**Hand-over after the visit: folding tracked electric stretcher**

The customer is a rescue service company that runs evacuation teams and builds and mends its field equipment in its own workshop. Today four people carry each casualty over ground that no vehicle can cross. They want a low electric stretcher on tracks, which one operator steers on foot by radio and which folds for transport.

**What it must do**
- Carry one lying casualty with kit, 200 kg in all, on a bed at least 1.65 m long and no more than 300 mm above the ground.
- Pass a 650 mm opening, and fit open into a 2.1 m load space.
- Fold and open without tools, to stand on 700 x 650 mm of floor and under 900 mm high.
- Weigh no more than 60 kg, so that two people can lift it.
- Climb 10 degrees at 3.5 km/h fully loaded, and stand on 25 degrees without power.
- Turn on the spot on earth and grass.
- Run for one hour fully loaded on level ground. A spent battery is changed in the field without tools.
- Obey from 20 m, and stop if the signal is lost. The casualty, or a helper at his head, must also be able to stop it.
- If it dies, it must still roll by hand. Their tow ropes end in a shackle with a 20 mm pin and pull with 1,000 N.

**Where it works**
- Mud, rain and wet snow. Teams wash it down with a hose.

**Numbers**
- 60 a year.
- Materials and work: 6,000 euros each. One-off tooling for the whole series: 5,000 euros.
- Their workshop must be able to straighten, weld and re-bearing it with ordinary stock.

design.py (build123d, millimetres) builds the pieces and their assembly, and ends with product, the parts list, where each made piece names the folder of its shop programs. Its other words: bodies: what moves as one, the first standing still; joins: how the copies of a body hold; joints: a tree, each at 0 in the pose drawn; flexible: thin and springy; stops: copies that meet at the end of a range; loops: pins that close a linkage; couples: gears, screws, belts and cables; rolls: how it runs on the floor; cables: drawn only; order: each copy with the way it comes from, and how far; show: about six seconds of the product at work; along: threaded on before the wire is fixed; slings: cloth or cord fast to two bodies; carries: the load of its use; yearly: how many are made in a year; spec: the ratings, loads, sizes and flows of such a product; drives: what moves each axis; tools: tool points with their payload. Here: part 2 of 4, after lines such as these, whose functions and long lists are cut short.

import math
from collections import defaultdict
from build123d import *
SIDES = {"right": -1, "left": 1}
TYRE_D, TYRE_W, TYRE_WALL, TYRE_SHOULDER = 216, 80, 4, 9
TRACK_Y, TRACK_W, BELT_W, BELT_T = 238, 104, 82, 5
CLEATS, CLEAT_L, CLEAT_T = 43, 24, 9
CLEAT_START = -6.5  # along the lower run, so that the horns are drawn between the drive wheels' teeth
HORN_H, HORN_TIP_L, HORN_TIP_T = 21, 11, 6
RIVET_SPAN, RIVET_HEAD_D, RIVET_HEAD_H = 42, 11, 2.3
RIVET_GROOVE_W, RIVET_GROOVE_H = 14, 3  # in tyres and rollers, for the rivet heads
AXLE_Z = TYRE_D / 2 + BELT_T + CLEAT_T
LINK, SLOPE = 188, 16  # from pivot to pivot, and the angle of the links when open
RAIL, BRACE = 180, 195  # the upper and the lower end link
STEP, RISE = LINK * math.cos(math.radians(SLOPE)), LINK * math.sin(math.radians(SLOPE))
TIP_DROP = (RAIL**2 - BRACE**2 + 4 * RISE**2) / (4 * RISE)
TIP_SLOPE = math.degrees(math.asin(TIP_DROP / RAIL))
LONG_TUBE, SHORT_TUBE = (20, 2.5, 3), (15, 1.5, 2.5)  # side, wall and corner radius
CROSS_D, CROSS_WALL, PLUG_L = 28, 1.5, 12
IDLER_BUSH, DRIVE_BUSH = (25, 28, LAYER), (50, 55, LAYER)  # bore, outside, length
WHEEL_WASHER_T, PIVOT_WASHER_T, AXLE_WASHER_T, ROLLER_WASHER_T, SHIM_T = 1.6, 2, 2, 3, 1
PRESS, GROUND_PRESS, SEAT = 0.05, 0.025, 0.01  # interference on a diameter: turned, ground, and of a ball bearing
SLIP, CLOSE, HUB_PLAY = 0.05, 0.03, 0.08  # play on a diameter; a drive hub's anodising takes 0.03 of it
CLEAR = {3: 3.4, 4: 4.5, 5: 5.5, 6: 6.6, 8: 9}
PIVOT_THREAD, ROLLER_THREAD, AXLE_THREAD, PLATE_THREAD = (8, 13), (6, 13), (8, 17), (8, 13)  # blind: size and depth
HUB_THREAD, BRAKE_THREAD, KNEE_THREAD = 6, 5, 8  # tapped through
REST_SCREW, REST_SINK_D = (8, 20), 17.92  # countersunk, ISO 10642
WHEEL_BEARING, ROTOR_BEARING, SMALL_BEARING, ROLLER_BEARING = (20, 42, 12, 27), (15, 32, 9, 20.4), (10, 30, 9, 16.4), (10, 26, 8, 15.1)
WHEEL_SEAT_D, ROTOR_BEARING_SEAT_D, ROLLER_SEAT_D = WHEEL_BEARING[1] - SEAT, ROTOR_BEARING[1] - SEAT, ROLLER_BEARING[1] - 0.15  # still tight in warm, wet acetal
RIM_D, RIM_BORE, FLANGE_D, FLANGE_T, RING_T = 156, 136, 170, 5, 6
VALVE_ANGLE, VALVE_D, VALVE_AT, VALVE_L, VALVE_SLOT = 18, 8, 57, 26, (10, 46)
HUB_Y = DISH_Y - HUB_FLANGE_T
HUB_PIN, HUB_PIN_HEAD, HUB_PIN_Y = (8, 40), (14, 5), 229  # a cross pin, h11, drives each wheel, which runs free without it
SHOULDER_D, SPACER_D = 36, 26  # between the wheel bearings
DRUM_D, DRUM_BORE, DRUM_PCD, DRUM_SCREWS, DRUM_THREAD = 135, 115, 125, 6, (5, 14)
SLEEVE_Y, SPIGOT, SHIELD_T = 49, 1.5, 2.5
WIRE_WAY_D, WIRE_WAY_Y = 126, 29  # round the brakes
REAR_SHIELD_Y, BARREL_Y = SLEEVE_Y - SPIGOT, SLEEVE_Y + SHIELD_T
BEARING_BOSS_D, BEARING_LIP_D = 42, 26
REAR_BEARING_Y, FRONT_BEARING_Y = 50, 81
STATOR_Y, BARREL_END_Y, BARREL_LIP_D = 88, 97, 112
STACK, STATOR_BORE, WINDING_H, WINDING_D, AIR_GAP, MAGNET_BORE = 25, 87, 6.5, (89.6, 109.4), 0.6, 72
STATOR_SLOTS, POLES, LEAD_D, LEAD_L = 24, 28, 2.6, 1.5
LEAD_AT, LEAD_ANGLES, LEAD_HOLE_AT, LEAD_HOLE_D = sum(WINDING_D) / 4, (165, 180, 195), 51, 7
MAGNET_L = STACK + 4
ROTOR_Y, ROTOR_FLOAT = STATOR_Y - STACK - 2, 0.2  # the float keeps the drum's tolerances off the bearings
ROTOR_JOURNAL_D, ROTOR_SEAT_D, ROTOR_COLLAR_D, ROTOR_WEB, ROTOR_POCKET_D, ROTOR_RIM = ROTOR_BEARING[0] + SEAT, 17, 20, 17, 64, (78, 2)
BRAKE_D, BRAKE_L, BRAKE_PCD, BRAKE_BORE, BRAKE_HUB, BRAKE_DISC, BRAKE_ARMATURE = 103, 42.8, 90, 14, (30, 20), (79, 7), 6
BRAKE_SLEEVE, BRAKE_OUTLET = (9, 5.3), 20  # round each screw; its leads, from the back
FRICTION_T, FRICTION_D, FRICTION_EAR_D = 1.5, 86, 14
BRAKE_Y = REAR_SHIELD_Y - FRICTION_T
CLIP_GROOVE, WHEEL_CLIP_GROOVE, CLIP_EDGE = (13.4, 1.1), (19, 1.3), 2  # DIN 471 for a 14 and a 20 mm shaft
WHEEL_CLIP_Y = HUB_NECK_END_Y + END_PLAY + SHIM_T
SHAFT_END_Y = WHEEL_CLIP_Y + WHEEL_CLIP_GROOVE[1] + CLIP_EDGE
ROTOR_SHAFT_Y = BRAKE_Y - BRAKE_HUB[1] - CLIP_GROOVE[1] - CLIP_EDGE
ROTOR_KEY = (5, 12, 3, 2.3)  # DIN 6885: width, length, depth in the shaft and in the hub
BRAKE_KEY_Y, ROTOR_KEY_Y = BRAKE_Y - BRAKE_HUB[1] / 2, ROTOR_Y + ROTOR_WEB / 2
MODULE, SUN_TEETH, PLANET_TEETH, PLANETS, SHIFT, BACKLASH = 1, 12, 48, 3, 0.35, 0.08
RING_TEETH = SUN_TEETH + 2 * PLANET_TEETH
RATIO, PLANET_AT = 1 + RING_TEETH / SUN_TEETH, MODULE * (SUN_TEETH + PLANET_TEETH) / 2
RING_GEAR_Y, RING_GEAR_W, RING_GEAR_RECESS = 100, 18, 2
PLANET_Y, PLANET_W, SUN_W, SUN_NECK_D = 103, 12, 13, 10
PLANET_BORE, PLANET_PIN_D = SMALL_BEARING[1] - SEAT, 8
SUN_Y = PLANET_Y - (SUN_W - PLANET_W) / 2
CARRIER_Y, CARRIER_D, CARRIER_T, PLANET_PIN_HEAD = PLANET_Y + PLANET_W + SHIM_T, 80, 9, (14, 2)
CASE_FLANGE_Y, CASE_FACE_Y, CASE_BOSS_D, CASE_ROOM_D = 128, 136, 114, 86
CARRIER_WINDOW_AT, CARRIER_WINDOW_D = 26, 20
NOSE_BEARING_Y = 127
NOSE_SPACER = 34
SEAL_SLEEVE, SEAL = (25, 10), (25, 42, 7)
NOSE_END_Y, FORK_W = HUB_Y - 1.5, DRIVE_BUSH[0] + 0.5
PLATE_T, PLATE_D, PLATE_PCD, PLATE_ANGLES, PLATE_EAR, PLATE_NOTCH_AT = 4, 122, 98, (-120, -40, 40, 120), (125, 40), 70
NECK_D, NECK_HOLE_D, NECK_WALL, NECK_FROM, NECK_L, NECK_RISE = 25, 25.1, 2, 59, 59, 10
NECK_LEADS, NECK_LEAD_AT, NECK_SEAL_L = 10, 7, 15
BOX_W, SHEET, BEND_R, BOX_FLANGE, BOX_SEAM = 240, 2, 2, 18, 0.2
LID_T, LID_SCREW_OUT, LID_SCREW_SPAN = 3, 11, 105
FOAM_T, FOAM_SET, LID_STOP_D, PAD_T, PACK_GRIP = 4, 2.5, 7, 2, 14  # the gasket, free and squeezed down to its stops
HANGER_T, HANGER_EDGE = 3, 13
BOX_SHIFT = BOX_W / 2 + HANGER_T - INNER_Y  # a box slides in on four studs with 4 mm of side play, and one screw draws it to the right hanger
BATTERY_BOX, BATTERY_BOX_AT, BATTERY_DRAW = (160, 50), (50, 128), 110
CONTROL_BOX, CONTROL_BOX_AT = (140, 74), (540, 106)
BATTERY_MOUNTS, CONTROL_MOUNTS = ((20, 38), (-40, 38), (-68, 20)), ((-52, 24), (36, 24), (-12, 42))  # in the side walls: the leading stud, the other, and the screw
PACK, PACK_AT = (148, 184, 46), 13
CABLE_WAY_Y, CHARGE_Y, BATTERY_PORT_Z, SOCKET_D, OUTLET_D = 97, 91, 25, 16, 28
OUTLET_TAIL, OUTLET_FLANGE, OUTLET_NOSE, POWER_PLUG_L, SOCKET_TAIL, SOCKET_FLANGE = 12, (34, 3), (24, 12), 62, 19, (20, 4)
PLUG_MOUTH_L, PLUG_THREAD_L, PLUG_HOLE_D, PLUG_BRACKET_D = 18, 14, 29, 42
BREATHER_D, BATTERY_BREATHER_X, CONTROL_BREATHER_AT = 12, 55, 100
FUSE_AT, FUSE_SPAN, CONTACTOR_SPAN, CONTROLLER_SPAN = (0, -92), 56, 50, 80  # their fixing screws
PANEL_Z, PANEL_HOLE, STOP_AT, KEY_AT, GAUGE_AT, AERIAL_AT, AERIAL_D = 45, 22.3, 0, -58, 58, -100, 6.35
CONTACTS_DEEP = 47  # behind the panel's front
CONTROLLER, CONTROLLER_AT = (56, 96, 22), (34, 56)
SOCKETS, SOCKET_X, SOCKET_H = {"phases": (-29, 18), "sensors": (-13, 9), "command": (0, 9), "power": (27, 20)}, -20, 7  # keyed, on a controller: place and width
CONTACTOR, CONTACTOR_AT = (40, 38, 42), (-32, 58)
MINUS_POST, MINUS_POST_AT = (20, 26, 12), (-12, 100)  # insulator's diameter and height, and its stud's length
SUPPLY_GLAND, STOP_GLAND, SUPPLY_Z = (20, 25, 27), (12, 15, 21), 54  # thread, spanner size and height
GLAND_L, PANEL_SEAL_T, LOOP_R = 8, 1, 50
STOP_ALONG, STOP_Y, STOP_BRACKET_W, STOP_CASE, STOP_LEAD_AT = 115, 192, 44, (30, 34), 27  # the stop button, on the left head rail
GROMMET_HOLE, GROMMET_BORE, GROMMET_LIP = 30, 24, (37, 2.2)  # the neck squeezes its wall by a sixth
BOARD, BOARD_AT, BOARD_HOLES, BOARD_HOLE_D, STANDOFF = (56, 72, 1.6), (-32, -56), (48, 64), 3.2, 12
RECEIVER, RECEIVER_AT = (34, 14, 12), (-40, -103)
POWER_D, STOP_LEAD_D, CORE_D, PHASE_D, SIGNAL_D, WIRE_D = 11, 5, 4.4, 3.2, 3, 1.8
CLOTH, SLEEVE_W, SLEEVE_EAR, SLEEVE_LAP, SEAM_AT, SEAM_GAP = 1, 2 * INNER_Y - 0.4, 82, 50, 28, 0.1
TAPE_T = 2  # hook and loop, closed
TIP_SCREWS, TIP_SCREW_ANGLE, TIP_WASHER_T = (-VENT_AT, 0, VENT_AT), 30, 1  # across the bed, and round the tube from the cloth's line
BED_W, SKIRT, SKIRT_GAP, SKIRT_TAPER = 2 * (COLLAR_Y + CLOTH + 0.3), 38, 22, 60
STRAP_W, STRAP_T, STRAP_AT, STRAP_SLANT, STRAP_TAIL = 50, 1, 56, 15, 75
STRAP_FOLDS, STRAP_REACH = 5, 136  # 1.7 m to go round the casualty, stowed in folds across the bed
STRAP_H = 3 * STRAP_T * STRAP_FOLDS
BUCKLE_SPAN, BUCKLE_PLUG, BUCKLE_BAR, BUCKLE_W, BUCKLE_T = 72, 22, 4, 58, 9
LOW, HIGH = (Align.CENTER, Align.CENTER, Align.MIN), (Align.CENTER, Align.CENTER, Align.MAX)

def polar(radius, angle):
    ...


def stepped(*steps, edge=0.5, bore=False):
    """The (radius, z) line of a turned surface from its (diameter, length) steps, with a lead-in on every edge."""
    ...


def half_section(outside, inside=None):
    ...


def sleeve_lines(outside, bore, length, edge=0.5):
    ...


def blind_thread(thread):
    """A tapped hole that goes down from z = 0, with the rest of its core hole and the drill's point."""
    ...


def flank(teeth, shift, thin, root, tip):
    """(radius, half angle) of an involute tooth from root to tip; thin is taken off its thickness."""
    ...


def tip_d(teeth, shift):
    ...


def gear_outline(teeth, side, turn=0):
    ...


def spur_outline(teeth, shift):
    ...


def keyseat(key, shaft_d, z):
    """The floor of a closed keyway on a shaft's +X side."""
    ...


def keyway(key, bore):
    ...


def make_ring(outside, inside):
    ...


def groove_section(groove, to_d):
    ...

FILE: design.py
def make_tyre():
    """With its inner tube's bent valve."""
    height = (TYRE_D - RIM_D) / 2
    with BuildPart() as tyre:
        with BuildSketch(Plane.XZ) as section:
            with Locations((RIM_D / 2 + height / 2, 0)):
                Rectangle(height, TYRE_W)
            fillet(section.vertices().group_by(Axis.X)[-1], TYRE_SHOULDER)
            with Locations((RIM_D / 2 + (height - RIVET_GROOVE_H) / 2, 0)):
                RectangleRounded(height - RIVET_GROOVE_H - 2 * TYRE_WALL, TYRE_W - 2 * TYRE_WALL, TYRE_SHOULDER - TYRE_WALL, mode=Mode.SUBTRACT)
            with Locations((TYRE_D / 2, 0)), GridLocations(0, RIVET_SPAN, 1, 2):
                Rectangle(2 * RIVET_GROOVE_H, RIVET_GROOVE_W, mode=Mode.SUBTRACT)
        revolve(axis=Axis.Z)
        with BuildLine(Plane.XZ) as stem:
            FilletPolyline((RIM_D / 2 + 1, 0), (VALVE_AT, 0), (VALVE_AT, VALVE_L), radius=VALVE_D)
        with BuildSketch(Plane.YZ.offset(RIM_D / 2 + 1)):
            Circle(VALVE_D / 2 - 1)
        sweep(path=stem.line)
        with Locations((VALVE_AT, 0, VALVE_L + 1)):
            Cylinder(VALVE_D / 2, VALVE_D + 2, align=HIGH)
    return tyre.part


def make_cleat():
    """One cross tread with its two horns and rivets; z = 0 is the belt's inner face."""
    low, tip = -BELT_T - CLEAT_T, HORN_H
    with BuildPart() as cleat:
        with BuildSketch(Plane.YZ):
            half = [(TRACK_W / 2 - 3, low), (TRACK_W / 2, low + 3), (TRACK_W / 2, tip), (TRACK_W / 2 - HORN_TIP_T, tip), (BELT_W / 2, 1), (BELT_W / 2, 1 - BELT_T)]
            Polygon(*half, *[(-y, z) for y, z in half[::-1]], align=None)
        extrude(amount=CLEAT_L / 2, both=True)
        with BuildSketch(Plane.XZ):
            half = [(CLEAT_L / 2 - 2, low), (CLEAT_L / 2, low + 2), (CLEAT_L / 2, 1 - BELT_T), (HORN_TIP_L / 2, tip - 2), (HORN_TIP_L / 2 - 2, tip)]
            Polygon(*half, *[(-x, z) for x, z in half[::-1]], align=None)
        extrude(amount=TRACK_W / 2, both=True, mode=Mode.INTERSECT)
        with GridLocations(0, RIVET_SPAN, 1, 2):
            with Locations((0, 0, -1)):
                Cone(RIVET_HEAD_D / 2 + 1, RIVET_HEAD_D / 4, RIVET_HEAD_H + 1, align=LOW)
            with Locations((0, 0, low)):
                Cylinder(RIVET_HEAD_D / 2, 3, align=LOW, mode=Mode.SUBTRACT)
                Cylinder(RIVET_HEAD_D / 4, CLEAT_T + BELT_T, align=LOW)
    return cleat.part


def along_track(distance):
    """The place on the belt's inner face that far round from the middle of the lower run."""
    radius, middle = TYRE_D / 2, TYRE_D / 2 + BELT_T / 2
    half = 4 * STEP + math.pi * middle
    lap, distance = divmod(distance + 2 * STEP, half)
    turn = math.degrees(max(distance - 4 * STEP, 0) / middle)
    return Rot(0, -180 * lap, 0) * Pos(min(distance, 4 * STEP) - 2 * STEP, 0, 0) * Rot(0, -turn, 0) * Pos(0, 0, -radius)


def make_track():
    pitch = (8 * STEP + math.pi * (TYRE_D + BELT_T)) / CLEATS
    with BuildPart() as track:
        with BuildSketch(Plane.XZ):
            SlotCenterToCenter(4 * STEP, TYRE_D + 2 * BELT_T)
            SlotCenterToCenter(4 * STEP, TYRE_D, mode=Mode.SUBTRACT)
        extrude(amount=BELT_W / 2, both=True)
        cleat = make_cleat()
        with Locations(*[along_track(CLEAT_START + k * pitch) for k in range(CLEATS)]):
            add(cleat)
    return track.part


# ---------------------------------------------------------------- Drive drum

REAR_BOSS_END_Y, FRONT_BOSS_Y = REAR_BEARING_Y + ROTOR_BEARING[2], FRONT_BEARING_Y - 1
ROTOR_COLLAR_Y = REAR_BOSS_END_Y + ROTOR_FLOAT
FRONT_BEARING_END_Y, CASE_Y = FRONT_BEARING_Y + ROTOR_BEARING[2], RING_GEAR_Y + RING_GEAR_W - RING_GEAR_RECESS
CASE_FLOOR_Y, NOSE_SHOULDER_Y = CARRIER_Y + CARRIER_T + 1, NOSE_BEARING_Y + WHEEL_BEARING[2]
SEAL_SLEEVE_Y = NOSE_SHOULDER_Y + NOSE_SPACER + WHEEL_BEARING[2]
RING_TIP_D = MODULE * (RING_TEETH - 2 - 2 * SHIFT)
RING_GAP = flank(RING_TEETH, -SHIFT, -BACKLASH, RING_TIP_D / 2, RING_TIP_D / 2 + 2.25 * MODULE)
CENTRE_SLEEVE = sleeve_lines(DRUM_D, DRUM_BORE, 2 * SLEEVE_Y)
WIRE_WAY = (SLEEVE_Y - WIRE_WAY_Y, 2 * WIRE_WAY_Y, WIRE_WAY_D)
REAR_SHIELD = (stepped((DRUM_BORE - SLIP, SPIGOT), (DRUM_D, SHIELD_T), (DRUM_BORE - SLIP, SPIGOT), (BEARING_BOSS_D, REAR_BOSS_END_Y - BARREL_Y - SPIGOT)),
               stepped((BEARING_LIP_D, REAR_BEARING_Y - REAR_SHIELD_Y), (ROTOR_BEARING_SEAT_D, ROTOR_BEARING[2]), bore=True))
MOTOR_BARREL = stepped((DRUM_D, BARREL_END_Y - BARREL_Y)), stepped((DRUM_BORE + SLIP, STATOR_Y - BARREL_Y), (BARREL_LIP_D, BARREL_END_Y - STATOR_Y), bore=True)
FRONT_SHIELD = (stepped((BEARING_BOSS_D, BARREL_END_Y - SPIGOT - FRONT_BOSS_Y), (BARREL_LIP_D - SLIP, SPIGOT), (DRUM_D, RING_GEAR_Y - BARREL_END_Y), (DRUM_BORE - SLIP, SPIGOT)),
                stepped((ROTOR_BEARING_SEAT_D, FRONT_BEARING_END_Y - FRONT_BOSS_Y), (BEARING_LIP_D, RING_GEAR_Y + SPIGOT - FRONT_BEARING_END_Y), bore=True))
ROTOR_HUB = (stepped((MAGNET_BORE - CLOSE, MAGNET_L), ROTOR_RIM), stepped((ROTOR_SEAT_D, ROTOR_WEB), (ROTOR_POCKET_D, MAGNET_L + ROTOR_RIM[1] - ROTOR_WEB), bore=True))
ROTOR_SHAFT = stepped((BRAKE_BORE, BRAKE_Y - ROTOR_SHAFT_Y), (ROTOR_JOURNAL_D, ROTOR_COLLAR_Y - BRAKE_Y), (ROTOR_COLLAR_D, ROTOR_Y - ROTOR_COLLAR_Y), (ROTOR_SEAT_D + PRESS, FRONT_BEARING_Y - ROTOR_Y),
                      (ROTOR_JOURNAL_D, SUN_Y - 1 - FRONT_BEARING_Y), (tip_d(SUN_TEETH, SHIFT), SUN_W + 1), edge=0.3)
SUN_NECK = (FRONT_BEARING_END_Y + 1 - ROTOR_SHAFT_Y, SUN_Y - FRONT_BEARING_END_Y - 1, SUN_NECK_D)  # room for the hob to run out
CLIP_SEAT = (CLIP_EDGE, CLIP_GROOVE[1], CLIP_GROOVE[0])
RING_GEAR = stepped((DRUM_D, RING_GEAR_W)), stepped((DRUM_BORE, RING_GEAR_RECESS), (RING_TIP_D, RING_GEAR_W - 2 * RING_GEAR_RECESS), (DRUM_BORE, RING_GEAR_RECESS), edge=0.3, bore=True)
PLANET = stepped((tip_d(PLANET_TEETH, -SHIFT), PLANET_W), edge=0), stepped((BEARING_LIP_D, PLANET_W - SMALL_BEARING[2]), (PLANET_BORE, SMALL_BEARING[2]), bore=True)
PLANET_PIN = stepped(PLANET_PIN_HEAD, (SMALL_BEARING[0], SMALL_BEARING[2] + SHIM_T), (PLANET_PIN_D + GROUND_PRESS, CARRIER_T))
WHEEL_SHAFT = stepped((CARRIER_D, CARRIER_T), (SPACER_D, NOSE_BEARING_Y - CARRIER_Y - CARRIER_T), (WHEEL_BEARING[0] + SEAT, HUB_Y - NOSE_BEARING_Y), (WHEEL_BEARING[0] - HUB_PLAY, SHAFT_END_Y - HUB_Y))
WHEEL_CLIP_SEAT = (WHEEL_CLIP_Y - CARRIER_Y, WHEEL_CLIP_GROOVE[1], WHEEL_CLIP_GROOVE[0])
GEAR_CASE = (stepped((DRUM_BORE - SLIP, RING_GEAR_RECESS), (DRUM_D, CASE_FLANGE_Y - RING_GEAR_Y - RING_GEAR_W), (CASE_BOSS_D, CASE_FACE_Y - CASE_FLANGE_Y), (DRIVE_BUSH[0] - SLIP, NOSE_END_Y - CASE_FACE_Y)),
             stepped((CASE_ROOM_D, CASE_FLOOR_Y - CASE_Y), (WHEEL_SEAT_D, NOSE_SHOULDER_Y - CASE_FLOOR_Y), (SHOULDER_D, NOSE_SPACER), (WHEEL_SEAT_D, NOSE_END_Y - NOSE_SHOULDER_Y - NOSE_SPACER), bore=True))
DRUM_HOLES = [polar(DRUM_PCD / 2, (k + 0.5) * 360 / DRUM_SCREWS) for k in range(DRUM_SCREWS)]
BRAKE_HOLES = [polar(BRAKE_PCD / 2, angle) for angle in (90, 210, 330)]
LEAD_HOLES = [polar(LEAD_HOLE_AT, angle) for angle in (*LEAD_ANGLES, 0)]  # three phases and the sensor cable
PLATE_HOLES = [polar(PLATE_PCD / 2, angle) for angle in PLATE_ANGLES]
PLANET_HOLES = [polar(PLANET_AT, k * 360 / PLANETS) for k in range(PLANETS)]
CARRIER_WINDOWS = [polar(CARRIER_WINDOW_AT, (k + 0.5) * 360 / PLANETS) for k in range(PLANETS)]
NECK_WAYS = [polar(NECK_LEAD_AT, (k + 0.5) * 360 / NECK_LEADS) for k in range(NECK_LEADS)]


def make_centre_sleeve():
    """Houses both brakes and joins the two motors."""
    with BuildPart() as sleeve:
        revolve(half_section(*CENTRE_SLEEVE), Axis.Z)
        revolve(groove_section(WIRE_WAY, DRUM_BORE), Axis.Z, mode=Mode.SUBTRACT)
        with Locations(Pos(0, 0, 2 * SLEEVE_Y), Rot(180, 0, 0)), Locations(*DRUM_HOLES):
            add(blind_thread(DRUM_THREAD), mode=Mode.SUBTRACT)
        with Locations(Pos(0, 0, SLEEVE_Y) * Rot(0, 0, SLOPE) * Pos(0, -NECK_RISE) * Rot(0, 90, 0)):
            Cylinder(NECK_HOLE_D / 2, DRUM_D, align=LOW, mode=Mode.SUBTRACT)
    return sleeve.part


def make_rear_shield():
    with BuildPart() as shield:
        revolve(half_section(*REAR_SHIELD), Axis.Z)
        for holes, d in ((DRUM_HOLES, CLEAR[5]), (BRAKE_HOLES, BRAKE_THREAD), (LEAD_HOLES, LEAD_HOLE_D)):
            with Locations(*holes):
                Hole(d / 2)
    return shield.part


def make_drum_ring(outside, inside):
    with BuildPart() as ring:
        revolve(half_section(outside, inside), Axis.Z)
        with Locations(*DRUM_HOLES):
            Hole(CLEAR[5] / 2)
    return ring.part


def make_motor_barrel():
    return make_drum_ring(*MOTOR_BARREL)


def make_front_shield():
    return make_drum_ring(*FRONT_SHIELD)


def make_ring_gear():
    with BuildPart() as gear:
        add(make_drum_ring(*RING_GEAR))
        extrude(gear_outline(RING_TEETH, RING_GAP, 180 / RING_TEETH), RING_GEAR_W, mode=Mode.SUBTRACT)
    return gear.part


def make_gear_case():
    with BuildPart() as case:
        add(make_drum_ring(*GEAR_CASE))
        with Locations((0, 0, CASE_FACE_Y - CASE_Y)), Locations(*PLATE_HOLES):
            add(blind_thread(PLATE_THREAD), mode=Mode.SUBTRACT)
    return case.part


def make_rotor_hub():
    with BuildPart() as hub:
        revolve(half_section(*ROTOR_HUB), Axis.Z)
        extrude(keyway(ROTOR_KEY, ROTOR_SEAT_D), ROTOR_WEB, mode=Mode.SUBTRACT)
    return hub.part


def make_rotor_shaft():
    """Carries the brake hub and the rotor; the sun gear is cut on its outer end."""
    with BuildPart() as shaft:
        revolve(half_section(ROTOR_SHAFT), Axis.Z)
        for groove in (SUN_NECK, CLIP_SEAT):
            revolve(groove_section(groove, ROTOR_SEAT_D), Axis.Z, mode=Mode.SUBTRACT)
        with BuildSketch(Plane.XY.offset(SUN_Y - ROTOR_SHAFT_Y)):
            Circle(ROTOR_SEAT_D / 2)
            add(spur_outline(SUN_TEETH, SHIFT), mode=Mode.SUBTRACT)
        extrude(amount=SUN_W, mode=Mode.SUBTRACT)
        for d, y in ((BRAKE_BORE, BRAKE_KEY_Y), (ROTOR_SEAT_D, ROTOR_KEY_Y)):
            extrude(keyseat(ROTOR_KEY, d, y - ROTOR_SHAFT_Y), ROTOR_KEY[0], mode=Mode.SUBTRACT)
    return shaft.part


def make_planet():
    with BuildPart() as planet:
        extrude(spur_outline(PLANET_TEETH, -SHIFT), PLANET_W)
        revolve(half_section(PLANET[1]), Axis.Z, mode=Mode.SUBTRACT)
    return planet.part


def make_planet_pin():
    with BuildPart() as pin:
        revolve(half_section(PLANET_PIN), Axis.Z)
    return pin.part


def make_wheel_shaft():
    """One piece with the planet carrier."""
    with BuildPart() as shaft:
        revolve(half_section(WHEEL_SHAFT), Axis.Z)
        revolve(groove_section(WHEEL_CLIP_SEAT, SPACER_D), Axis.Z, mode=Mode.SUBTRACT)
        for holes, d in ((PLANET_HOLES, PLANET_PIN_D), (CARRIER_WINDOWS, CARRIER_WINDOW_D)):
            with Locations(*holes):
                Hole(d / 2)
        with Locations(Plane.YZ), Locations((0, HUB_PIN_Y - CARRIER_Y)):
            Hole(HUB_PIN[0] / 2)
    return shaft.part


def make_friction_plate():
    """The steel face that the brake disc is pressed against."""
    with BuildPart() as plate:
        with BuildSketch():
            Circle(FRICTION_D / 2)
            Circle(BRAKE_HUB[0] / 2 + 5, mode=Mode.SUBTRACT)
            with Locations(*BRAKE_HOLES):
                Circle(FRICTION_EAR_D / 2)
                Circle(CLEAR[BRAKE_THREAD] / 2, mode=Mode.SUBTRACT)
        extrude(amount=FRICTION_T)
    return plate.part


def make_cable_neck():
    return make_washer(NECK_D - 2 * NECK_WALL, NECK_D, NECK_L)


def make_neck_seal():
    """The potting round the drum's leads."""
    with BuildPart() as seal:
        Cylinder(NECK_D / 2 - NECK_WALL, NECK_SEAL_L, align=HIGH)
        with Locations(*NECK_WAYS):
            Hole(PHASE_D / 2)
    return seal.part


def make_lead_bush():
    wall = 2 * SPIGOT + SHIELD_T
    return make_ring([(LEAD_HOLE_D / 2 + 1, -1), (LEAD_HOLE_D / 2 + 1, 0), (LEAD_HOLE_D / 2, 0), (LEAD_HOLE_D / 2, wall)], [(2.2, -1), (2.2, wall)])


def make_stator():
    with BuildPart() as stator:
        Cylinder(DRUM_BORE / 2, STACK, align=LOW)
        Hole(STATOR_BORE / 2)
        with PolarLocations(STATOR_BORE / 2, STATOR_SLOTS, start_angle=180 / STATOR_SLOTS):
            Box(2.4, 1.2, STACK, align=LOW, mode=Mode.SUBTRACT)
    return stator.part


def make_windings():
    with BuildPart() as windings:
        with BuildSketch(Plane.XY.offset(-WINDING_H), Plane.XY.offset(STACK)):
            Circle(WINDING_D[1] / 2)
            Circle(WINDING_D[0] / 2, mode=Mode.SUBTRACT)
        extrude(amount=WINDING_H)
        with Locations((0, 0, -WINDING_H), (0, 0, STACK + WINDING_H)), PolarLocations(LEAD_AT, STATOR_SLOTS, start_angle=180 / STATOR_SLOTS):
            Box(WINDING_D[1] - WINDING_D[0], 1.3, WINDING_H, mode=Mode.SUBTRACT)
        with Locations((0, 0, STACK + WINDING_H)), Locations(*[polar(LEAD_AT, angle) for angle in LEAD_ANGLES]):
            Cylinder(LEAD_D / 2, LEAD_L, align=LOW)
    return windings.part


def make_hall_board():
    with BuildPart() as board:
        with BuildSketch(Plane.XY.offset(STACK + WINDING_H)):
            Circle(LEAD_AT + 2)
            Circle(STATOR_BORE / 2 + 0.4, mode=Mode.SUBTRACT)
            Rectangle(DRUM_BORE, DRUM_BORE, align=(Align.MAX, Align.CENTER), mode=Mode.SUBTRACT)
        extrude(amount=1.2)
        with Locations((0, 0, STACK + 0.2)), PolarLocations(STATOR_BORE / 2 + 0.65, 3, -240 / POLES, 720 / POLES):
            Box(1, 2.8, WINDING_H + 0.5, align=LOW)
        with Locations((LEAD_AT, 0, STACK + WINDING_H)), GridLocations(0, 1.4, 1, 5):
            Box(1.2, 1.2, 2.5, align=LOW)
    return board.part


def make_magnet_ring():
    with BuildPart() as ring:
        Cylinder(STATOR_BORE / 2 - AIR_GAP, MAGNET_L, align=LOW)
        Hole(MAGNET_BORE / 2)
        with PolarLocations(STATOR_BORE / 2 - AIR_GAP, POLES):
            Box(7.6, 0.5, MAGNET_L, align=LOW, mode=Mode.SUBTRACT)
    return ring.part


def make_brake_body():
    """Coil body, armature and spacer sleeves; its screws match BRAKE_HOLES when it faces the shield."""
    holes, coil = [(x, -y) for x, y in BRAKE_HOLES], BRAKE_DISC[1] + BRAKE_ARMATURE
    with BuildPart() as body:
        with Locations((0, 0, coil)):
            Cylinder(BRAKE_D / 2, BRAKE_L - coil, align=LOW)
            Cylinder(BRAKE_D / 2 - 0.5, BRAKE_ARMATURE, align=HIGH)
        chamfer(body.edges().group_by(Axis.Z)[-1], 1)
        Hole(BRAKE_HUB[0] / 2 + 0.5)
        with Locations(*holes):
            Cylinder(BRAKE_SLEEVE[0] / 2, coil, align=LOW)
            Hole(BRAKE_SLEEVE[1] / 2)
        with Locations((BRAKE_D / 2 + 1, 0, BRAKE_L - BRAKE_OUTLET)):
            Box(4, 6, 6)
    return body.part


def make_brake_disc():
    with BuildPart() as disc:
        Cylinder(BRAKE_DISC[0] / 2, BRAKE_DISC[1], align=LOW)
        Cylinder(BRAKE_HUB[0] / 2, BRAKE_HUB[1], align=LOW)
        Hole(BRAKE_BORE / 2)
        extrude(keyway(ROTOR_KEY, BRAKE_BORE), BRAKE_HUB[1], mode=Mode.SUBTRACT)
    return disc.part


# ---------------------------------------------------------------- Boxes and what they hold

CORNER = BEND_R + SHEET
CLINCH = {4: (5.4, 7.9, 2), 6: (8.7, 11, 5)}  # shank, body, height
CLINCH_SHANK, BLIND_NUT = 0.9, (7.8, 12.7, 9)  # the M6 nuts are closed: barrel, height, depth


def pair(at, span, along_y=True):
    return [(at[0] + way * span / 2 * (not along_y), at[1] + way * span / 2 * along_y) for way in (-1, 1)]


def lid_holes(box):
    return [(way * (box[0] / 2 + LID_SCREW_OUT), k * LID_SCREW_SPAN) for way in (-1, 1) for k in (-1, 0, 1)]


FUSE_SCREWS = pair(FUSE_AT, FUSE_SPAN, False)
CONTROLLER_PLACES = [(CONTROLLER_AT[0], side * CONTROLLER_AT[1]) for side in SIDES.values()]
CONTACTOR_SCREWS = pair(CONTACTOR_AT, CONTACTOR_SPAN, False)
BOARD_SCREWS = [(BOARD_AT[0] + u * BOARD_HOLES[0] / 2, BOARD_AT[1] + v * BOARD_HOLES[1] / 2) for u in (-1, 1) for v in (-1, 1)]
NECK_Z = AXLE_Z + NECK_RISE - CONTROL_BOX_AT[1]
CONTROL_SCREWS = [*CONTACTOR_SCREWS, MINUS_POST_AT] + [spot for place in CONTROLLER_PLACES for spot in pair(place, CONTROLLER_SPAN)]
# Holes of a box: (x, y, d) in its floor, and (wall, y, z, d) in its foot (-1) and head (1) walls.
BATTERY_FLOOR = [(*at, CLEAR[4]) for at in FUSE_SCREWS] + [(BATTERY_BREATHER_X, -CABLE_WAY_Y, BREATHER_D + 0.2)]
BATTERY_WALLS = [(1, -CABLE_WAY_Y, BATTERY_PORT_Z, OUTLET_D + 0.2), (-1, -CHARGE_Y, BATTERY_PORT_Z, SOCKET_D + 0.2)]
CONTROL_FLOOR = [(*at, CLEAR[4]) for at in CONTROL_SCREWS] + [(*at, CLEAR[3]) for at in BOARD_SCREWS]
CONTROL_WALLS = [(-1, -BOX_SHIFT, NECK_Z, GROMMET_HOLE), (-1, CABLE_WAY_Y, SUPPLY_Z, SUPPLY_GLAND[0] + 0.2), (1, STOP_AT, PANEL_Z, STOP_GLAND[0] + 0.2),
                 (1, AERIAL_AT, PANEL_Z, AERIAL_D + 0.25), (1, CONTROL_BREATHER_AT, PANEL_Z, BREATHER_D + 0.2), *[(1, y, PANEL_Z, PANEL_HOLE) for y in (KEY_AT, GAUGE_AT)]]


def bend_section(centre, quarter, radius=BEND_R, thickness=SHEET):
    """A quarter bend of sheet; quarter gives the signs of the corner that it rounds."""
    outer = radius + thickness
    with BuildSketch() as bend:
        with Locations(centre):
            Circle(outer)
            Circle(radius, mode=Mode.SUBTRACT)
            Rectangle(outer, outer, align=[Align.MIN if way > 0 else Align.MAX for way in quarter], mode=Mode.INTERSECT)
    return bend.sketch


def side_mounts(mounts, side):
    """Both walls have the studs, and only the right one the screw."""
    return mounts if side == SIDES["right"] else mounts[:2]

def make_box(box, mounts, floor, walls):
    """A folded tray with two lid flanges."""
    length, height = box
    x, y, inset = length / 2, BOX_W / 2, SHEET + BOX_SEAM
    with BuildPart() as tray:
        Box(length - 2 * CORNER, BOX_W - 2 * CORNER, SHEET, align=LOW)
        for way in (-1, 1):
            extrude(Plane.XZ * bend_section((way * (x - CORNER), CORNER), (way, -1)), y - CORNER, both=True)
            extrude(Plane.YZ * bend_section((way * (y - CORNER), CORNER), (way, -1)), x - CORNER, both=True)
            extrude(Plane.XZ * bend_section((way * (x + BEND_R), height - CORNER), (-way, 1)), y - inset, both=True)
            with Locations((way * (x - SHEET / 2), 0, CORNER)):
                Box(SHEET, BOX_W - 2 * inset, height - 2 * CORNER, align=LOW)
            with Locations((way * (x + (BEND_R + BOX_FLANGE) / 2), 0, height)):
                Box(BOX_FLANGE - BEND_R, BOX_W - 2 * inset, SHEET, align=HIGH)
            with Locations((0, way * (y - SHEET / 2), CORNER)):
                Box(length - 2 * inset, SHEET, height - CORNER, align=LOW)
        with Locations(*lid_holes(box)):
            Hole(CLINCH[4][0] / 2)
        for side in SIDES.values():
            with Locations(Plane.XZ.offset(-side * y)), Locations(*side_mounts(mounts, side)):
                Cylinder(CLINCH[6][0] / 2, 4 * SHEET, mode=Mode.SUBTRACT)
        for u, v, d in floor:
            with Locations((u, v)):
                Hole(d / 2)
        for wall, v, z, d in walls:
            with Locations((wall * x, v, z)):
                Cylinder(d / 2, 4 * SHEET, rotation=(0, 90, 0), mode=Mode.SUBTRACT)
    return tray.part


def make_battery_box():
    return make_box(BATTERY_BOX, BATTERY_MOUNTS, BATTERY_FLOOR, BATTERY_WALLS)


def make_control_box():
    return make_box(CONTROL_BOX, CONTROL_MOUNTS, CONTROL_FLOOR, CONTROL_WALLS)


def make_seams(box, tray):
    """The sealant in a tray's four corners."""
    with BuildPart() as seams:
        Box(box[0], BOX_W, box[1], align=LOW)
        fillet(seams.edges().group_by(Axis.Z)[0], CORNER)
        Box(box[0] - 2 * CORNER, BOX_W, box[1], align=LOW, mode=Mode.SUBTRACT)
        Box(box[0], BOX_W - 2 * CORNER, box[1], align=LOW, mode=Mode.SUBTRACT)
        add(tray, mode=Mode.SUBTRACT)
    return seams.part


def lid_outline(box, hole_d):
    with BuildSketch() as outline:
        RectangleRounded(box[0] + 2 * BOX_FLANGE, BOX_W - 0.4, 2)
        with Locations(*lid_holes(box)):
            Circle(hole_d / 2, mode=Mode.SUBTRACT)
    return outline.sketch


def make_gasket(box, opening):
    with BuildPart() as gasket:
        extrude(lid_outline(box, LID_STOP_D - 0.2), FOAM_T)  # the foam grips the stops
        Box(opening, BOX_W - 3 * CORNER, FOAM_T, align=LOW, mode=Mode.SUBTRACT)
    return gasket.part


def make_battery_lid():
    with BuildPart() as lid:
        extrude(lid_outline(BATTERY_BOX, CLEAR[4]), LID_T)
    return lid.part


def make_battery_gasket():
    """Seals the lid, and presses on both ends of the pack, close to the screws."""
    return make_gasket(BATTERY_BOX, PACK[0] - 2 * PACK_GRIP)


def make_control_lid():
    with BuildPart() as lid:
        extrude(lid_outline(CONTROL_BOX, CLEAR[4]), LID_T)
    return lid.part


def make_control_gasket():
    return make_gasket(CONTROL_BOX, CONTROL_BOX[0] - 4 * SHEET)


def make_pack_pad():
    with BuildPart() as pad:
        with BuildSketch():
            RectangleRounded(PACK[0], PACK[1], 5)
        extrude(amount=PAD_T)
    return pad.part


def make_mixer_board():
    with BuildPart() as board:
        Box(*BOARD, align=LOW)
        with GridLocations(*BOARD_HOLES, 2, 2):
            Hole(BOARD_HOLE_D / 2)
    return board.part


def make_battery_pack():
    with BuildPart() as pack:
        Box(*PACK, align=LOW)
        fillet(pack.edges(), 4)
    return pack.part


def make_fuse_holder():
    with BuildPart() as holder:
        Box(FUSE_SPAN + 14, 24, 20, align=LOW)
        fillet(holder.edges().group_by(Axis.Z)[-1], 3)
        with GridLocations(FUSE_SPAN, 0, 2, 1):
            Cylinder(2, 8, align=LOW, mode=Mode.SUBTRACT)
    return holder.part


def make_controller():
    with BuildPart() as controller:
        Box(*CONTROLLER, align=LOW)
        with Locations((8, 0, CONTROLLER[2])), GridLocations(8, 0, 4, 1):  # cooling ribs
            Box(4, CONTROLLER[1], 3, align=HIGH, mode=Mode.SUBTRACT)
        for y, width in SOCKETS.values():
            with Locations((SOCKET_X, y, CONTROLLER[2])):
                Box(9, width, SOCKET_H, align=LOW)
        with GridLocations(0, CONTROLLER_SPAN, 1, 2):
            Cylinder(2, 8, align=LOW, mode=Mode.SUBTRACT)
    return controller.part


def make_contactor():
    with BuildPart() as contactor:
        Box(CONTACTOR_SPAN + 10, 16, 8, align=LOW)
        Cylinder(CONTACTOR[0] / 2, CONTACTOR[2] - 8, align=LOW)
        with GridLocations(CONTACTOR[0] / 2, 0, 2, 1):  # terminal studs
            Cylinder(3, CONTACTOR[2], align=LOW)
        with GridLocations(CONTACTOR_SPAN, 0, 2, 1):
            Hole(2)
    return contactor.part


def make_minus_post():
    d, height, stud = MINUS_POST
    with BuildPart() as post:
        Cylinder(d / 2, height, align=LOW)
        Cylinder(3, height + stud, align=LOW)
        Cylinder(2, 8, align=LOW, mode=Mode.SUBTRACT)
    return post.part


def make_receiver():
    with BuildPart() as receiver:
        Box(*RECEIVER, align=LOW)
        fillet(receiver.edges().filter_by(Axis.Z), 2)
    return receiver.part


def make_aerial():
    return make_ring([(AERIAL_D / 2, -10), (AERIAL_D / 2, 0), (5, 0), (5, 14), (4, 18), (3.5, 48), (2, 50)], None)


def make_panel_body(rise):
    """The collar and threaded neck of a 22 mm panel device; the panel's front is z = 0."""
    return make_ring([(11, -13), (11, 0), (14.75, 0), (14.75, rise - 1.2), (13.5, rise)], None)


def make_stop_head():
    with BuildPart() as head:
        with Locations((0, 0, 20)):
            Cylinder(20, 19, align=LOW)
        fillet(head.edges().group_by(Axis.Z)[-1], 9)
        with Locations((0, 0, 11)):
            Cylinder(9, 10, align=LOW)
    return head.part


def make_stop_contacts():
    """A sealed case, whose lead leaves toward -Y."""
    (d, depth), neck = STOP_CASE, 13
    with BuildPart() as case:
        with Locations((0, 0, -neck)):
            Cylinder(d / 2, depth - neck, align=HIGH)
        fillet(case.edges().group_by(Axis.Z)[0], 2)
        with Locations((0, -d / 2, -STOP_LEAD_AT)):
            Cylinder(STOP_LEAD_D / 2 + 2, d / 2, rotation=(90, 0, 0))
    return case.part


def make_key_lock():
    with BuildPart() as lock:
        with Locations((0, 0, 9)):
            Cylinder(9.5, 3, align=LOW)
        with BuildSketch(Plane.XZ):
            with Locations((0, 29)):
                RectangleRounded(20, 20, 5)
            with Locations((0, 16)):
                Rectangle(8, 10)
        extrude(amount=1, both=True)
    return lock.part


def make_contact_block():
    with BuildPart() as block:
        with Locations((0, 0, -13)):
            Box(29.5, 29.5, 6, align=HIGH)
            Box(10, 38, CONTACTS_DEEP - 13, align=HIGH)
    return block.part


def make_charge_socket():
    """With female contacts; the panel's front is z = 0."""
    flange, face = SOCKET_FLANGE[0] / 2, SOCKET_FLANGE[1]
    with BuildPart() as socket:
        outside = [(3, -SOCKET_TAIL), (3, -15), (SOCKET_D / 2, -15), (SOCKET_D / 2, 0), (flange, 0), (flange, face - 0.4), (flange - 0.4, face)]
        revolve(half_section(outside, [(0, -SOCKET_TAIL), (0, face - 0.5), (4.2, face - 0.5), (4.2, -5), (6, -5), (6, face)]), Axis.Z)
        with Locations((0, 0, face)), PolarLocations(2.75, 4, start_angle=45):
            Cylinder(0.5, 9, align=HIGH, mode=Mode.SUBTRACT)
    return socket.part


def make_socket_cap():
    return make_ring([(6, -7), (6, 0), (8, 0), (8, 7), (7, 8)], [(4.6, -7), (4.6, 1), (0, 1), (0, 8)])


def make_power_outlet():
    (flange, rise), (nose, length) = OUTLET_FLANGE, OUTLET_NOSE
    return make_ring([(OUTLET_D / 2, -OUTLET_TAIL), (OUTLET_D / 2, 0), (flange / 2, 0), (flange / 2, rise), (nose / 2, rise), (nose / 2, rise + length)], None)


def make_power_plug():
    """Funnel mouth, fixing thread and cord grip, from the outlet's flange."""
    (nose, length), mouth, body = OUTLET_NOSE, OUTLET_FLANGE[0] / 2, PLUG_MOUTH_L + PLUG_THREAD_L
    outside = [(mouth, 0), (mouth, PLUG_MOUTH_L), (OUTLET_D / 2, PLUG_MOUTH_L), (OUTLET_D / 2, body), (11, body + 2), (11, POWER_PLUG_L - 3), (8, POWER_PLUG_L)]
    bore, grip = nose / 2 + 0.1, POWER_PLUG_L - 16
    return make_ring(outside, [(bore + 4, 0), (bore, 5), (bore, length + 1), (0, length + 1), (0, grip), (POWER_D / 2, grip), (POWER_D / 2, POWER_PLUG_L)])


def make_breather():
    with BuildPart() as breather:
        Cylinder(BREATHER_D / 2, 8, align=HIGH)
        with BuildSketch():
            RegularPolygon(8.5, 6, major_radius=False)
        extrude(amount=3)
        Cylinder(8, 7.5, align=LOW)
        fillet(breather.edges().group_by(Axis.Z)[-1], 2)
    return breather.part


def make_gland(gland, cable_d):
    d, across, height = gland
    with BuildPart() as body:
        Cylinder(d / 2, GLAND_L, align=HIGH)
        Cylinder(across / 2 - 0.5, height, align=LOW)
        fillet(body.edges().group_by(Axis.Z)[-1], d / 4)
        with BuildSketch(Plane.XY, Plane.XY.offset(height / 2)):
            RegularPolygon(across / 2, 6, major_radius=False, rotation=30)
        extrude(amount=height / 4)
        Hole(cable_d / 2)
    return body.part


def make_grommet():
    lip, thick, seat, bore = GROMMET_LIP[0] / 2, GROMMET_LIP[1], GROMMET_HOLE / 2, GROMMET_BORE / 2
    return make_ring([(lip - 1, -SHEET - thick), (lip, -SHEET), (seat, -SHEET), (seat, 0), (lip, 0), (lip - 1, thick)], [(bore, -SHEET - thick), (bore, thick)])


# ---------------------------------------------------------------- Bed

def loop_runs(radius, thickness, slant, tail, gap=SEAM_GAP):
    """Cloth goes round a bar, runs back at that slant, and bends to lie on the leg that it came by."""
    angle, middle, bend = math.radians(slant), radius + thickness / 2, 2 * thickness
    back = (middle * (1 + math.cos(angle)) - thickness - gap - (bend + thickness / 2) * (1 - math.cos(angle))) / math.sin(angle)
    return [(180 + slant, radius), back, (-slant, bend), tail]


def tail_start(loop, thickness):
    """How far from the bar's axis a loop's tail begins."""
    (_, radius), back, (slant, bend), _ = loop
    return (radius + bend + thickness) * math.sin(math.radians(-slant)) + back * math.cos(math.radians(slant))


def make_band(width, thickness, runs, origin):
    """A strip of cloth that starts at origin toward -X. A run is a length, or the angle and inner radius of a turn; from there, a positive angle turns down."""
    point, way = (origin[0], origin[2] + thickness / 2), 180
    onward = lambda start, length, angle: tuple(a + b for a, b in zip(start, polar(length, angle)))
    with BuildPart() as band:
        with BuildSketch(Plane.YZ.offset(point[0])):
            with Locations((0, point[1])):
                Rectangle(width, thickness)
        with BuildLine(Plane.XZ) as line:
            for run in runs:
                if isinstance(run, tuple):
                    radius, hand = run[1] + thickness / 2, math.copysign(90, run[0])
                    centre = onward(point, radius, way + hand)
                    halfway, end = (onward(centre, radius, way - hand + run[0] * share) for share in (0.5, 1))
                    ThreePointArc(point, halfway, end)
                    way += run[0]
                else:
                    end = onward(point, run, way)
                    Line(point, end)
                point = end
        sweep(path=line.wire())
    return band.part


def strap_band():
    """Through the ladder lock of the buckle's socket, down to the bed and across it, up in folds, and through that of the plug."""
    loop, leg = loop_runs(BUCKLE_BAR / 2, STRAP_T, STRAP_SLANT, STRAP_TAIL), STRAP_REACH - BUCKLE_SPAN / 2
    folds = [run for k in range(STRAP_FOLDS) for run in (2 * STRAP_REACH, (180 if k % 2 else -180, STRAP_T))]
    runs = [*loop[::-1], leg, (-180, (STRAP_H - STRAP_T) / 2), *folds, leg, *loop]
    return STRAP_W, STRAP_T, runs, [BUCKLE_SPAN / 2 + tail_start(loop, STRAP_T) + STRAP_TAIL, 0, STRAP_H + STRAP_T + SEAM_GAP]


STRAP = strap_band()
SLEEVE_LOOP = loop_runs(CROSS_D / 2, CLOTH, 50, SLEEVE_LAP, TAPE_T)
BED_SLEEVE = (SLEEVE_W, CLOTH, [SLEEVE_EAR, *SLEEVE_LOOP], [SLEEVE_EAR, 0, CROSS_D / 2])
TIP_SEATS = [Rot(0, -TIP_SCREW_ANGLE, 0) * Pos(0, y, CROSS_D / 2 + CLOTH) for y in TIP_SCREWS]
TIP_PANEL = (BED_W - 4 * CLOTH, CLOTH, [SEAM_AT, (TIP_SLOPE, CROSS_D / 2 + CLOTH), RAIL], [SEAM_AT, 0, CROSS_D / 2 + CLOTH])


def make_strap():
    return make_band(*STRAP)


def make_bed_sleeve():
    return make_band(*BED_SLEEVE)


def make_tip_sleeve():
    with BuildPart() as sleeve:
        add(make_bed_sleeve())
        with Locations(*TIP_SEATS):
            Cylinder(CLEAR[4] / 2, 4 * CLOTH, mode=Mode.SUBTRACT)
    return sleeve.part


def make_sleeve_tape():
    """Between a sleeve's ear and its flap."""
    with BuildPart() as tape:
        with Locations((tail_start(SLEEVE_LOOP, CLOTH) + SLEEVE_LAP / 2, 0, CROSS_D / 2)):
            Box(SLEEVE_LAP, SLEEVE_W, TAPE_T, align=HIGH)
    return tape.part


def make_tip_panel():
    """From the seam behind the last top tube, over that tube and down to the tip."""
    return make_band(*TIP_PANEL)


# Each panel: its length, and where its skirts begin and end.
BED_PANEL = (2 * STEP, 0, 2 * STEP - SEAM_AT - SKIRT_GAP)
SHORT_PANEL = (2 * STEP - 2 * SEAM_AT, 0, 2 * STEP - 2 * SEAM_AT)


def make_panel(length, start, end):
    """Cloth from one seam to the next, with a skirt that hangs between the links on each side."""
    edge = BED_W / 2 - 2 * CLOTH
    with BuildPart() as panel:
        Box(length, 2 * edge, CLOTH, align=(Align.MIN, Align.CENTER, Align.MIN))
        for way in (-1, 1):
            with BuildSketch(Plane.YZ.offset(start)):
                with Locations((way * edge, -CLOTH)):
                    Circle(2 * CLOTH)
                    Circle(CLOTH, mode=Mode.SUBTRACT)
                    Rectangle(2 * CLOTH, 2 * CLOTH, align=(Align.MIN if way > 0 else Align.MAX, Align.MIN), mode=Mode.INTERSECT)
            extrude(amount=end - start)
            with BuildSketch(Plane.XZ.offset(way * (edge + 1.5 * CLOTH))):
                Polygon((start, -CLOTH), (start + SKIRT_TAPER, -SKIRT), (end - SKIRT_TAPER, -SKIRT), (end, -CLOTH), align=None)
            extrude(amount=CLOTH / 2, both=True)
    return panel.part


def make_bed_panel():
    return make_panel(*BED_PANEL)


def make_short_panel():
    return make_panel(*SHORT_PANEL)


def make_buckle_half(length, waist):
    """One half of a side-release buckle, from the bar that its strap goes round; the bar lies on the Y axis."""
    low = -BUCKLE_BAR / 2 - STRAP_T
    with BuildPart() as half:
        with BuildSketch(Plane.XY.offset(low)) as outline:
            with Locations((length / 2 - BUCKLE_BAR / 2, 0)):
                RectangleRounded(length + BUCKLE_BAR, BUCKLE_W, 3)
            Rectangle(4 * BUCKLE_BAR, STRAP_W + 1, mode=Mode.SUBTRACT)
            if waist:
                with Locations((length - 20, 0)), GridLocations(0, BUCKLE_W + 12, 1, 2):
                    Circle(13, mode=Mode.SUBTRACT)
        extrude(amount=BUCKLE_T)
        Cylinder(BUCKLE_BAR / 2, BUCKLE_W - 2, rotation=(90, 0, 0))
    return half.part


# ---------------------------------------------------------------- Standard parts

BUTTON_HEAD = {3: (5.7, 1.65, 2), 4: (7.6, 2.2, 2.5), 6: (10.5, 3.3, 4), 8: (14, 4.4, 5)}  # diameter, height, key
CAP_HEAD = {5: (8.5, 5, 4)}
SUNK_HEAD = {8: (REST_SINK_D, 3.5, 5)}  # diameter, depth of the socket, key


def make_screw(size, length, head, button=True):
    d, height, key = head
    with BuildPart() as screw:
        with BuildSketch(Plane.XZ):
            with BuildLine():
                rim = (d / 2, height * (0.15 if button else 0.9))
                crown = (d * (0.25 if button else 0.45), height)
                Polyline(crown, (0, height), (0, -length), (size / 2 - 0.4, -length), (size / 2, 0.4 - length), (size / 2, 0), (d / 2, 0), rim)
                RadiusArc(rim, crown, -d * 0.55)
            make_face()
        revolve(axis=Axis.Z)
        with BuildSketch(Plane.XY.offset(height)):
            RegularPolygon(key / 2, 6, major_radius=False)
        extrude(amount=-0.55 * height, mode=Mode.SUBTRACT)
    return screw.part


def make_button_screw(size, length):
    return make_screw(size, length, BUTTON_HEAD[size])


def make_cap_screw(size, length):
    return make_screw(size, length, CAP_HEAD[size], button=False)


def make_sunk_screw(size, length):
    d, socket, key = SUNK_HEAD[size]
    with BuildPart() as screw:
        revolve(half_section([(size / 2 - 0.4, -length), (size / 2, 0.4 - length), (size / 2, (size - d) / 2), (d / 2, 0)]), Axis.Z)
        with BuildSketch():
            RegularPolygon(key / 2, 6, major_radius=False)
        extrude(amount=-socket, mode=Mode.SUBTRACT)
    return screw.part


def make_tapping_screw(length):
    with BuildPart() as screw:
        revolve(half_section([(0.4, -length), (2.1, 3.4 - length), (2.1, 0), (4, 0), (4, 2), (2.6, 3.5)]), Axis.Z)
        with Locations((0, 0, 3.5)), PolarLocations(0, 2, angular_range=180):
            Box(4, 1, 1.5, align=HIGH, mode=Mode.SUBTRACT)
    return screw.part


def make_wing_screw():
    with BuildPart() as screw:
        revolve(half_section([(2.4, -12), (3, -11.4), (3, 0), (6.5, 0), (5.5, 8)]), Axis.Z)
        with BuildSketch(Plane.XZ):
            for way in (-1, 1):
                SlotCenterPoint((way * 8, 9), (way * 11, 11.5), 11)
        extrude(amount=1.5, both=True)
    return screw.part


def make_washer(bore, outside, thickness):
    with BuildPart() as washer:
        Cylinder(outside / 2, thickness, align=LOW)
        Hole(bore / 2)
    return washer.part


def make_wrapped_bush(bore, outside, length):
    return make_ring(*sleeve_lines(outside + PRESS, bore, length, 0.3))


def make_inner_ring(bearing):
    return make_ring([(bearing[3] / 2, 0), (bearing[3] / 2, bearing[2])], stepped((bearing[0], bearing[2]), bore=True))


def make_outer_ring(bearing):
    return make_ring(stepped((bearing[1], bearing[2])), [(bearing[3] / 2 + 0.05, 0), (bearing[3] / 2 + 0.05, bearing[2])])


def make_nut(size, across, height):
    with BuildPart() as nut:
        with BuildSketch():
            RegularPolygon(across / 2, 6, major_radius=False)
            Circle(size / 2, mode=Mode.SUBTRACT)
        extrude(amount=height)
    return nut.part


def make_lid_nut():
    shank, body, height = CLINCH[4]
    return make_ring([(shank / 2, -CLINCH_SHANK), (shank / 2, 0), (body / 2, 0), (body / 2, height)], [(2, -CLINCH_SHANK), (2, height)])


def make_box_nut():
    (shank, body, height), (barrel, length, depth) = CLINCH[6], BLIND_NUT
    outside = [(shank / 2, -CLINCH_SHANK), (shank / 2, 0), (body / 2, 0), (body / 2, height), (barrel / 2, height), (barrel / 2, length)]
    return make_ring(outside, [(3, -CLINCH_SHANK), (3, depth), (0, depth), (0, length)])


def make_key(key):
    with BuildPart() as piece:
        with BuildSketch():
            SlotOverall(key[1], key[0])
        extrude(amount=key[0])
    return piece.part


def make_circlip(groove):
    d, width = groove
    with BuildPart() as clip:
        with BuildSketch():
            with Locations((0, 0.4)):
                Circle(d * 5 / 8)
            with Locations((0, -d / 2 - 0.8)), GridLocations(6.7, 0, 2, 1):  # lugs for the pliers
                RectangleRounded(3.4, 4.4, 1)
                Circle(0.85, mode=Mode.SUBTRACT)
            Circle(d / 2, mode=Mode.SUBTRACT)
            Rectangle(3.3, d, align=(Align.CENTER, Align.MAX), mode=Mode.SUBTRACT)
        extrude(amount=width - 0.1)
    return clip.part


def make_shaft_seal():
    """Its sealing lip and its dust lip are drawn free, a few tenths into the sleeve."""
    r, outer, width = SEAL[0] / 2, SEAL[1] / 2, SEAL[2]
    return make_ring([(outer, 0), (outer, width)], [(outer - 2, 0), (outer - 2, width - 2), (r + 2.5, width - 2), (r + 2.5, 0.5), (r + 1.5, 0.5), (r - 0.4, 2), (r + 1.4, width - 2), (r - 0.2, width - 0.6), (r + 1.5, width)])


# ---------------------------------------------------------------- Layout: where each copy sits, what holds it, and when it goes in

PLACES, BODIES, JOINS, JOINTS, LOOPS, COUPLES, CABLES = defaultdict(list), defaultdict(list, {"drive frame": []}), [], [], [], [], []
UP, DOWN, HEADWARD, FOOTWARD, ACROSS = [0, 0, 1], [0, 0, -1], [1, 0, 0], [-1, 0, 0], [0, 1, 0]
FLIP = Rot(180, 0, 0)


def bottom(k):
    return k * STEP, AXLE_Z


def middle(k):
    return k * STEP, AXLE_Z + RISE


def top(k):
    return k * STEP, AXLE_Z + 2 * RISE


def tip(end):
    return end * (4 * STEP + math.sqrt(RAIL**2 - TIP_DROP**2)), AXLE_Z + 2 * RISE - TIP_DROP


def heading(start, end):
    return math.degrees(math.atan2(end[1] - start[1], end[0] - start[0]))


def at(node, side, y, angle=0):
    """On a pivot's axis, y from the middle plane, with Z pointing outward and X at that slope."""
    x, z = polar(1, angle)
    return Plane((node[0], side * y, node[1]), x_dir=(x, 0, z), z_dir=(0, side, 0)).location


def copy(piece, body, place, **joins):
    PLACES[piece].append(place)
    name = f"{piece}-{len(PLACES[piece])}"
    BODIES[body].append(name)
    JOINS.extend([name, other, how] for how, others in joins.items() for other in ([others] if isinstance(others, str) else others))
    return name


def put(names, way=None, travel=150):
    names = [names] if isinstance(names, str) else list(names)
    return {"put": names, "from": way, "travel": travel} if way else {"put": names}


def group(name, steps, way=None, travel=150):
    return [{"group": name, "steps": steps}, put("@" + name, way, travel)]


def hinge(name, on, moves, node, y, **more):
    JOINTS.append({"name": name, "type": "hinge", "on": on, "moves": moves, "at": [node[0], y, node[1]], "axis": ACROSS, **more})


def slide(name, on, moves, place, way, travel, **more):
    JOINTS.append({"name": name, "type": "slide", "on": on, "moves": moves, "at": list(place.position), "axis": way, "range": [0, travel], **more})


def toward(angle):
    x, z = polar(1, angle)
    return [x, 0, z]


def upright(node, side, y, thickness):
    """For a plate that is the same on both sides, with its inner face y from the middle plane."""
    return at(node, -1, -side * (y + thickness / 2) - thickness / 2)


def cable(d, finish, *legs):
    """Each leg is a body, a place, and the cable's points in that place's coordinates."""
    points = [(body, (place * Pos(point)).position) for body, place, *leg in legs for point in leg]
    ways = [(points[min(k + 1, len(points) - 1)][1] - points[max(k - 1, 0)][1]).normalized() for k in range(len(points))]
    CABLES.append({"d": d, "finish": finish, "through": [[body, [round(v, 2) for v in point], [round(v, 3) for v in way]] for (body, point), way in zip(points, ways)]})


def bearing(kind, place, inner_body, shaft, outer_body, housing):
    # On the idler spindles and roller pins the inner rings are only a push fit, and the end screws keep them on
    return [copy(kind + " inner ring", inner_body, place, press=shaft), copy(kind + " outer ring", outer_body, place, press=housing)]


# The inner links rise toward the head and are welded in pairs; the outer links fall, and ride on their pins.
FRAMES = {
    "foot tip": ("Foot rail", tip(-1), None, top(-4)),
    "foot frame": ("Foot link", bottom(-4), middle(-3), top(-2)),
    "idler frame": ("Idler link", bottom(-2), middle(-1), top(0)),
    "middle frame": ("Middle link", bottom(0), middle(1), top(2)),
    "drive frame": ("Drive link", bottom(2), middle(3), top(4)),
    "head tip": ("Head brace", bottom(4), None, tip(1)),
}
STAYS = {
    "foot brace": ("Foot brace", bottom(-4), None, tip(-1)),
    "idler stay": ("Idler stay", bottom(-2), middle(-3), top(-4)),
    "foot stay": ("Outer link", bottom(0), middle(-1), top(-2)),
    "drive stay": ("Drive stay", bottom(2), middle(1), top(0)),
    "head stay": ("Outer link", bottom(4), middle(3), top(2)),
    "head rail": ("Head rail", tip(1), None, top(4)),
}
FRAME_AT = {node: frame for frame, (_, *nodes) in FRAMES.items() for node in nodes if node}
ROLLER_NODES, IDLER_NODE, DRIVE_NODE = (middle(-1), middle(1)), bottom(-2), bottom(2)
GUARD_NODES, REST_NODE = {"foot": top(-2), "head": top(2)}, top(0)
TUBE_TURNS = {tip(end): 270 - end * (TIP_SLOPE + TIP_SCREW_ANGLE) for end in (-1, 1)}
STOP_PLACE = Pos(top(4)[0], STOP_Y, top(4)[1]) * Rot(0, TIP_SLOPE, 0) * Pos(STOP_ALONG, 0, SHORT_TUBE[0] / 2 + HANGER_T)
TUBES, PINS = {}, {}


def close_roller_pin(frame, place, way):
    return [put(copy("Roller washer", frame, place), way, 60), put(copy("Roller screw", frame, place * Pos(0, 0, ROLLER_WASHER_T)), way, 60)]
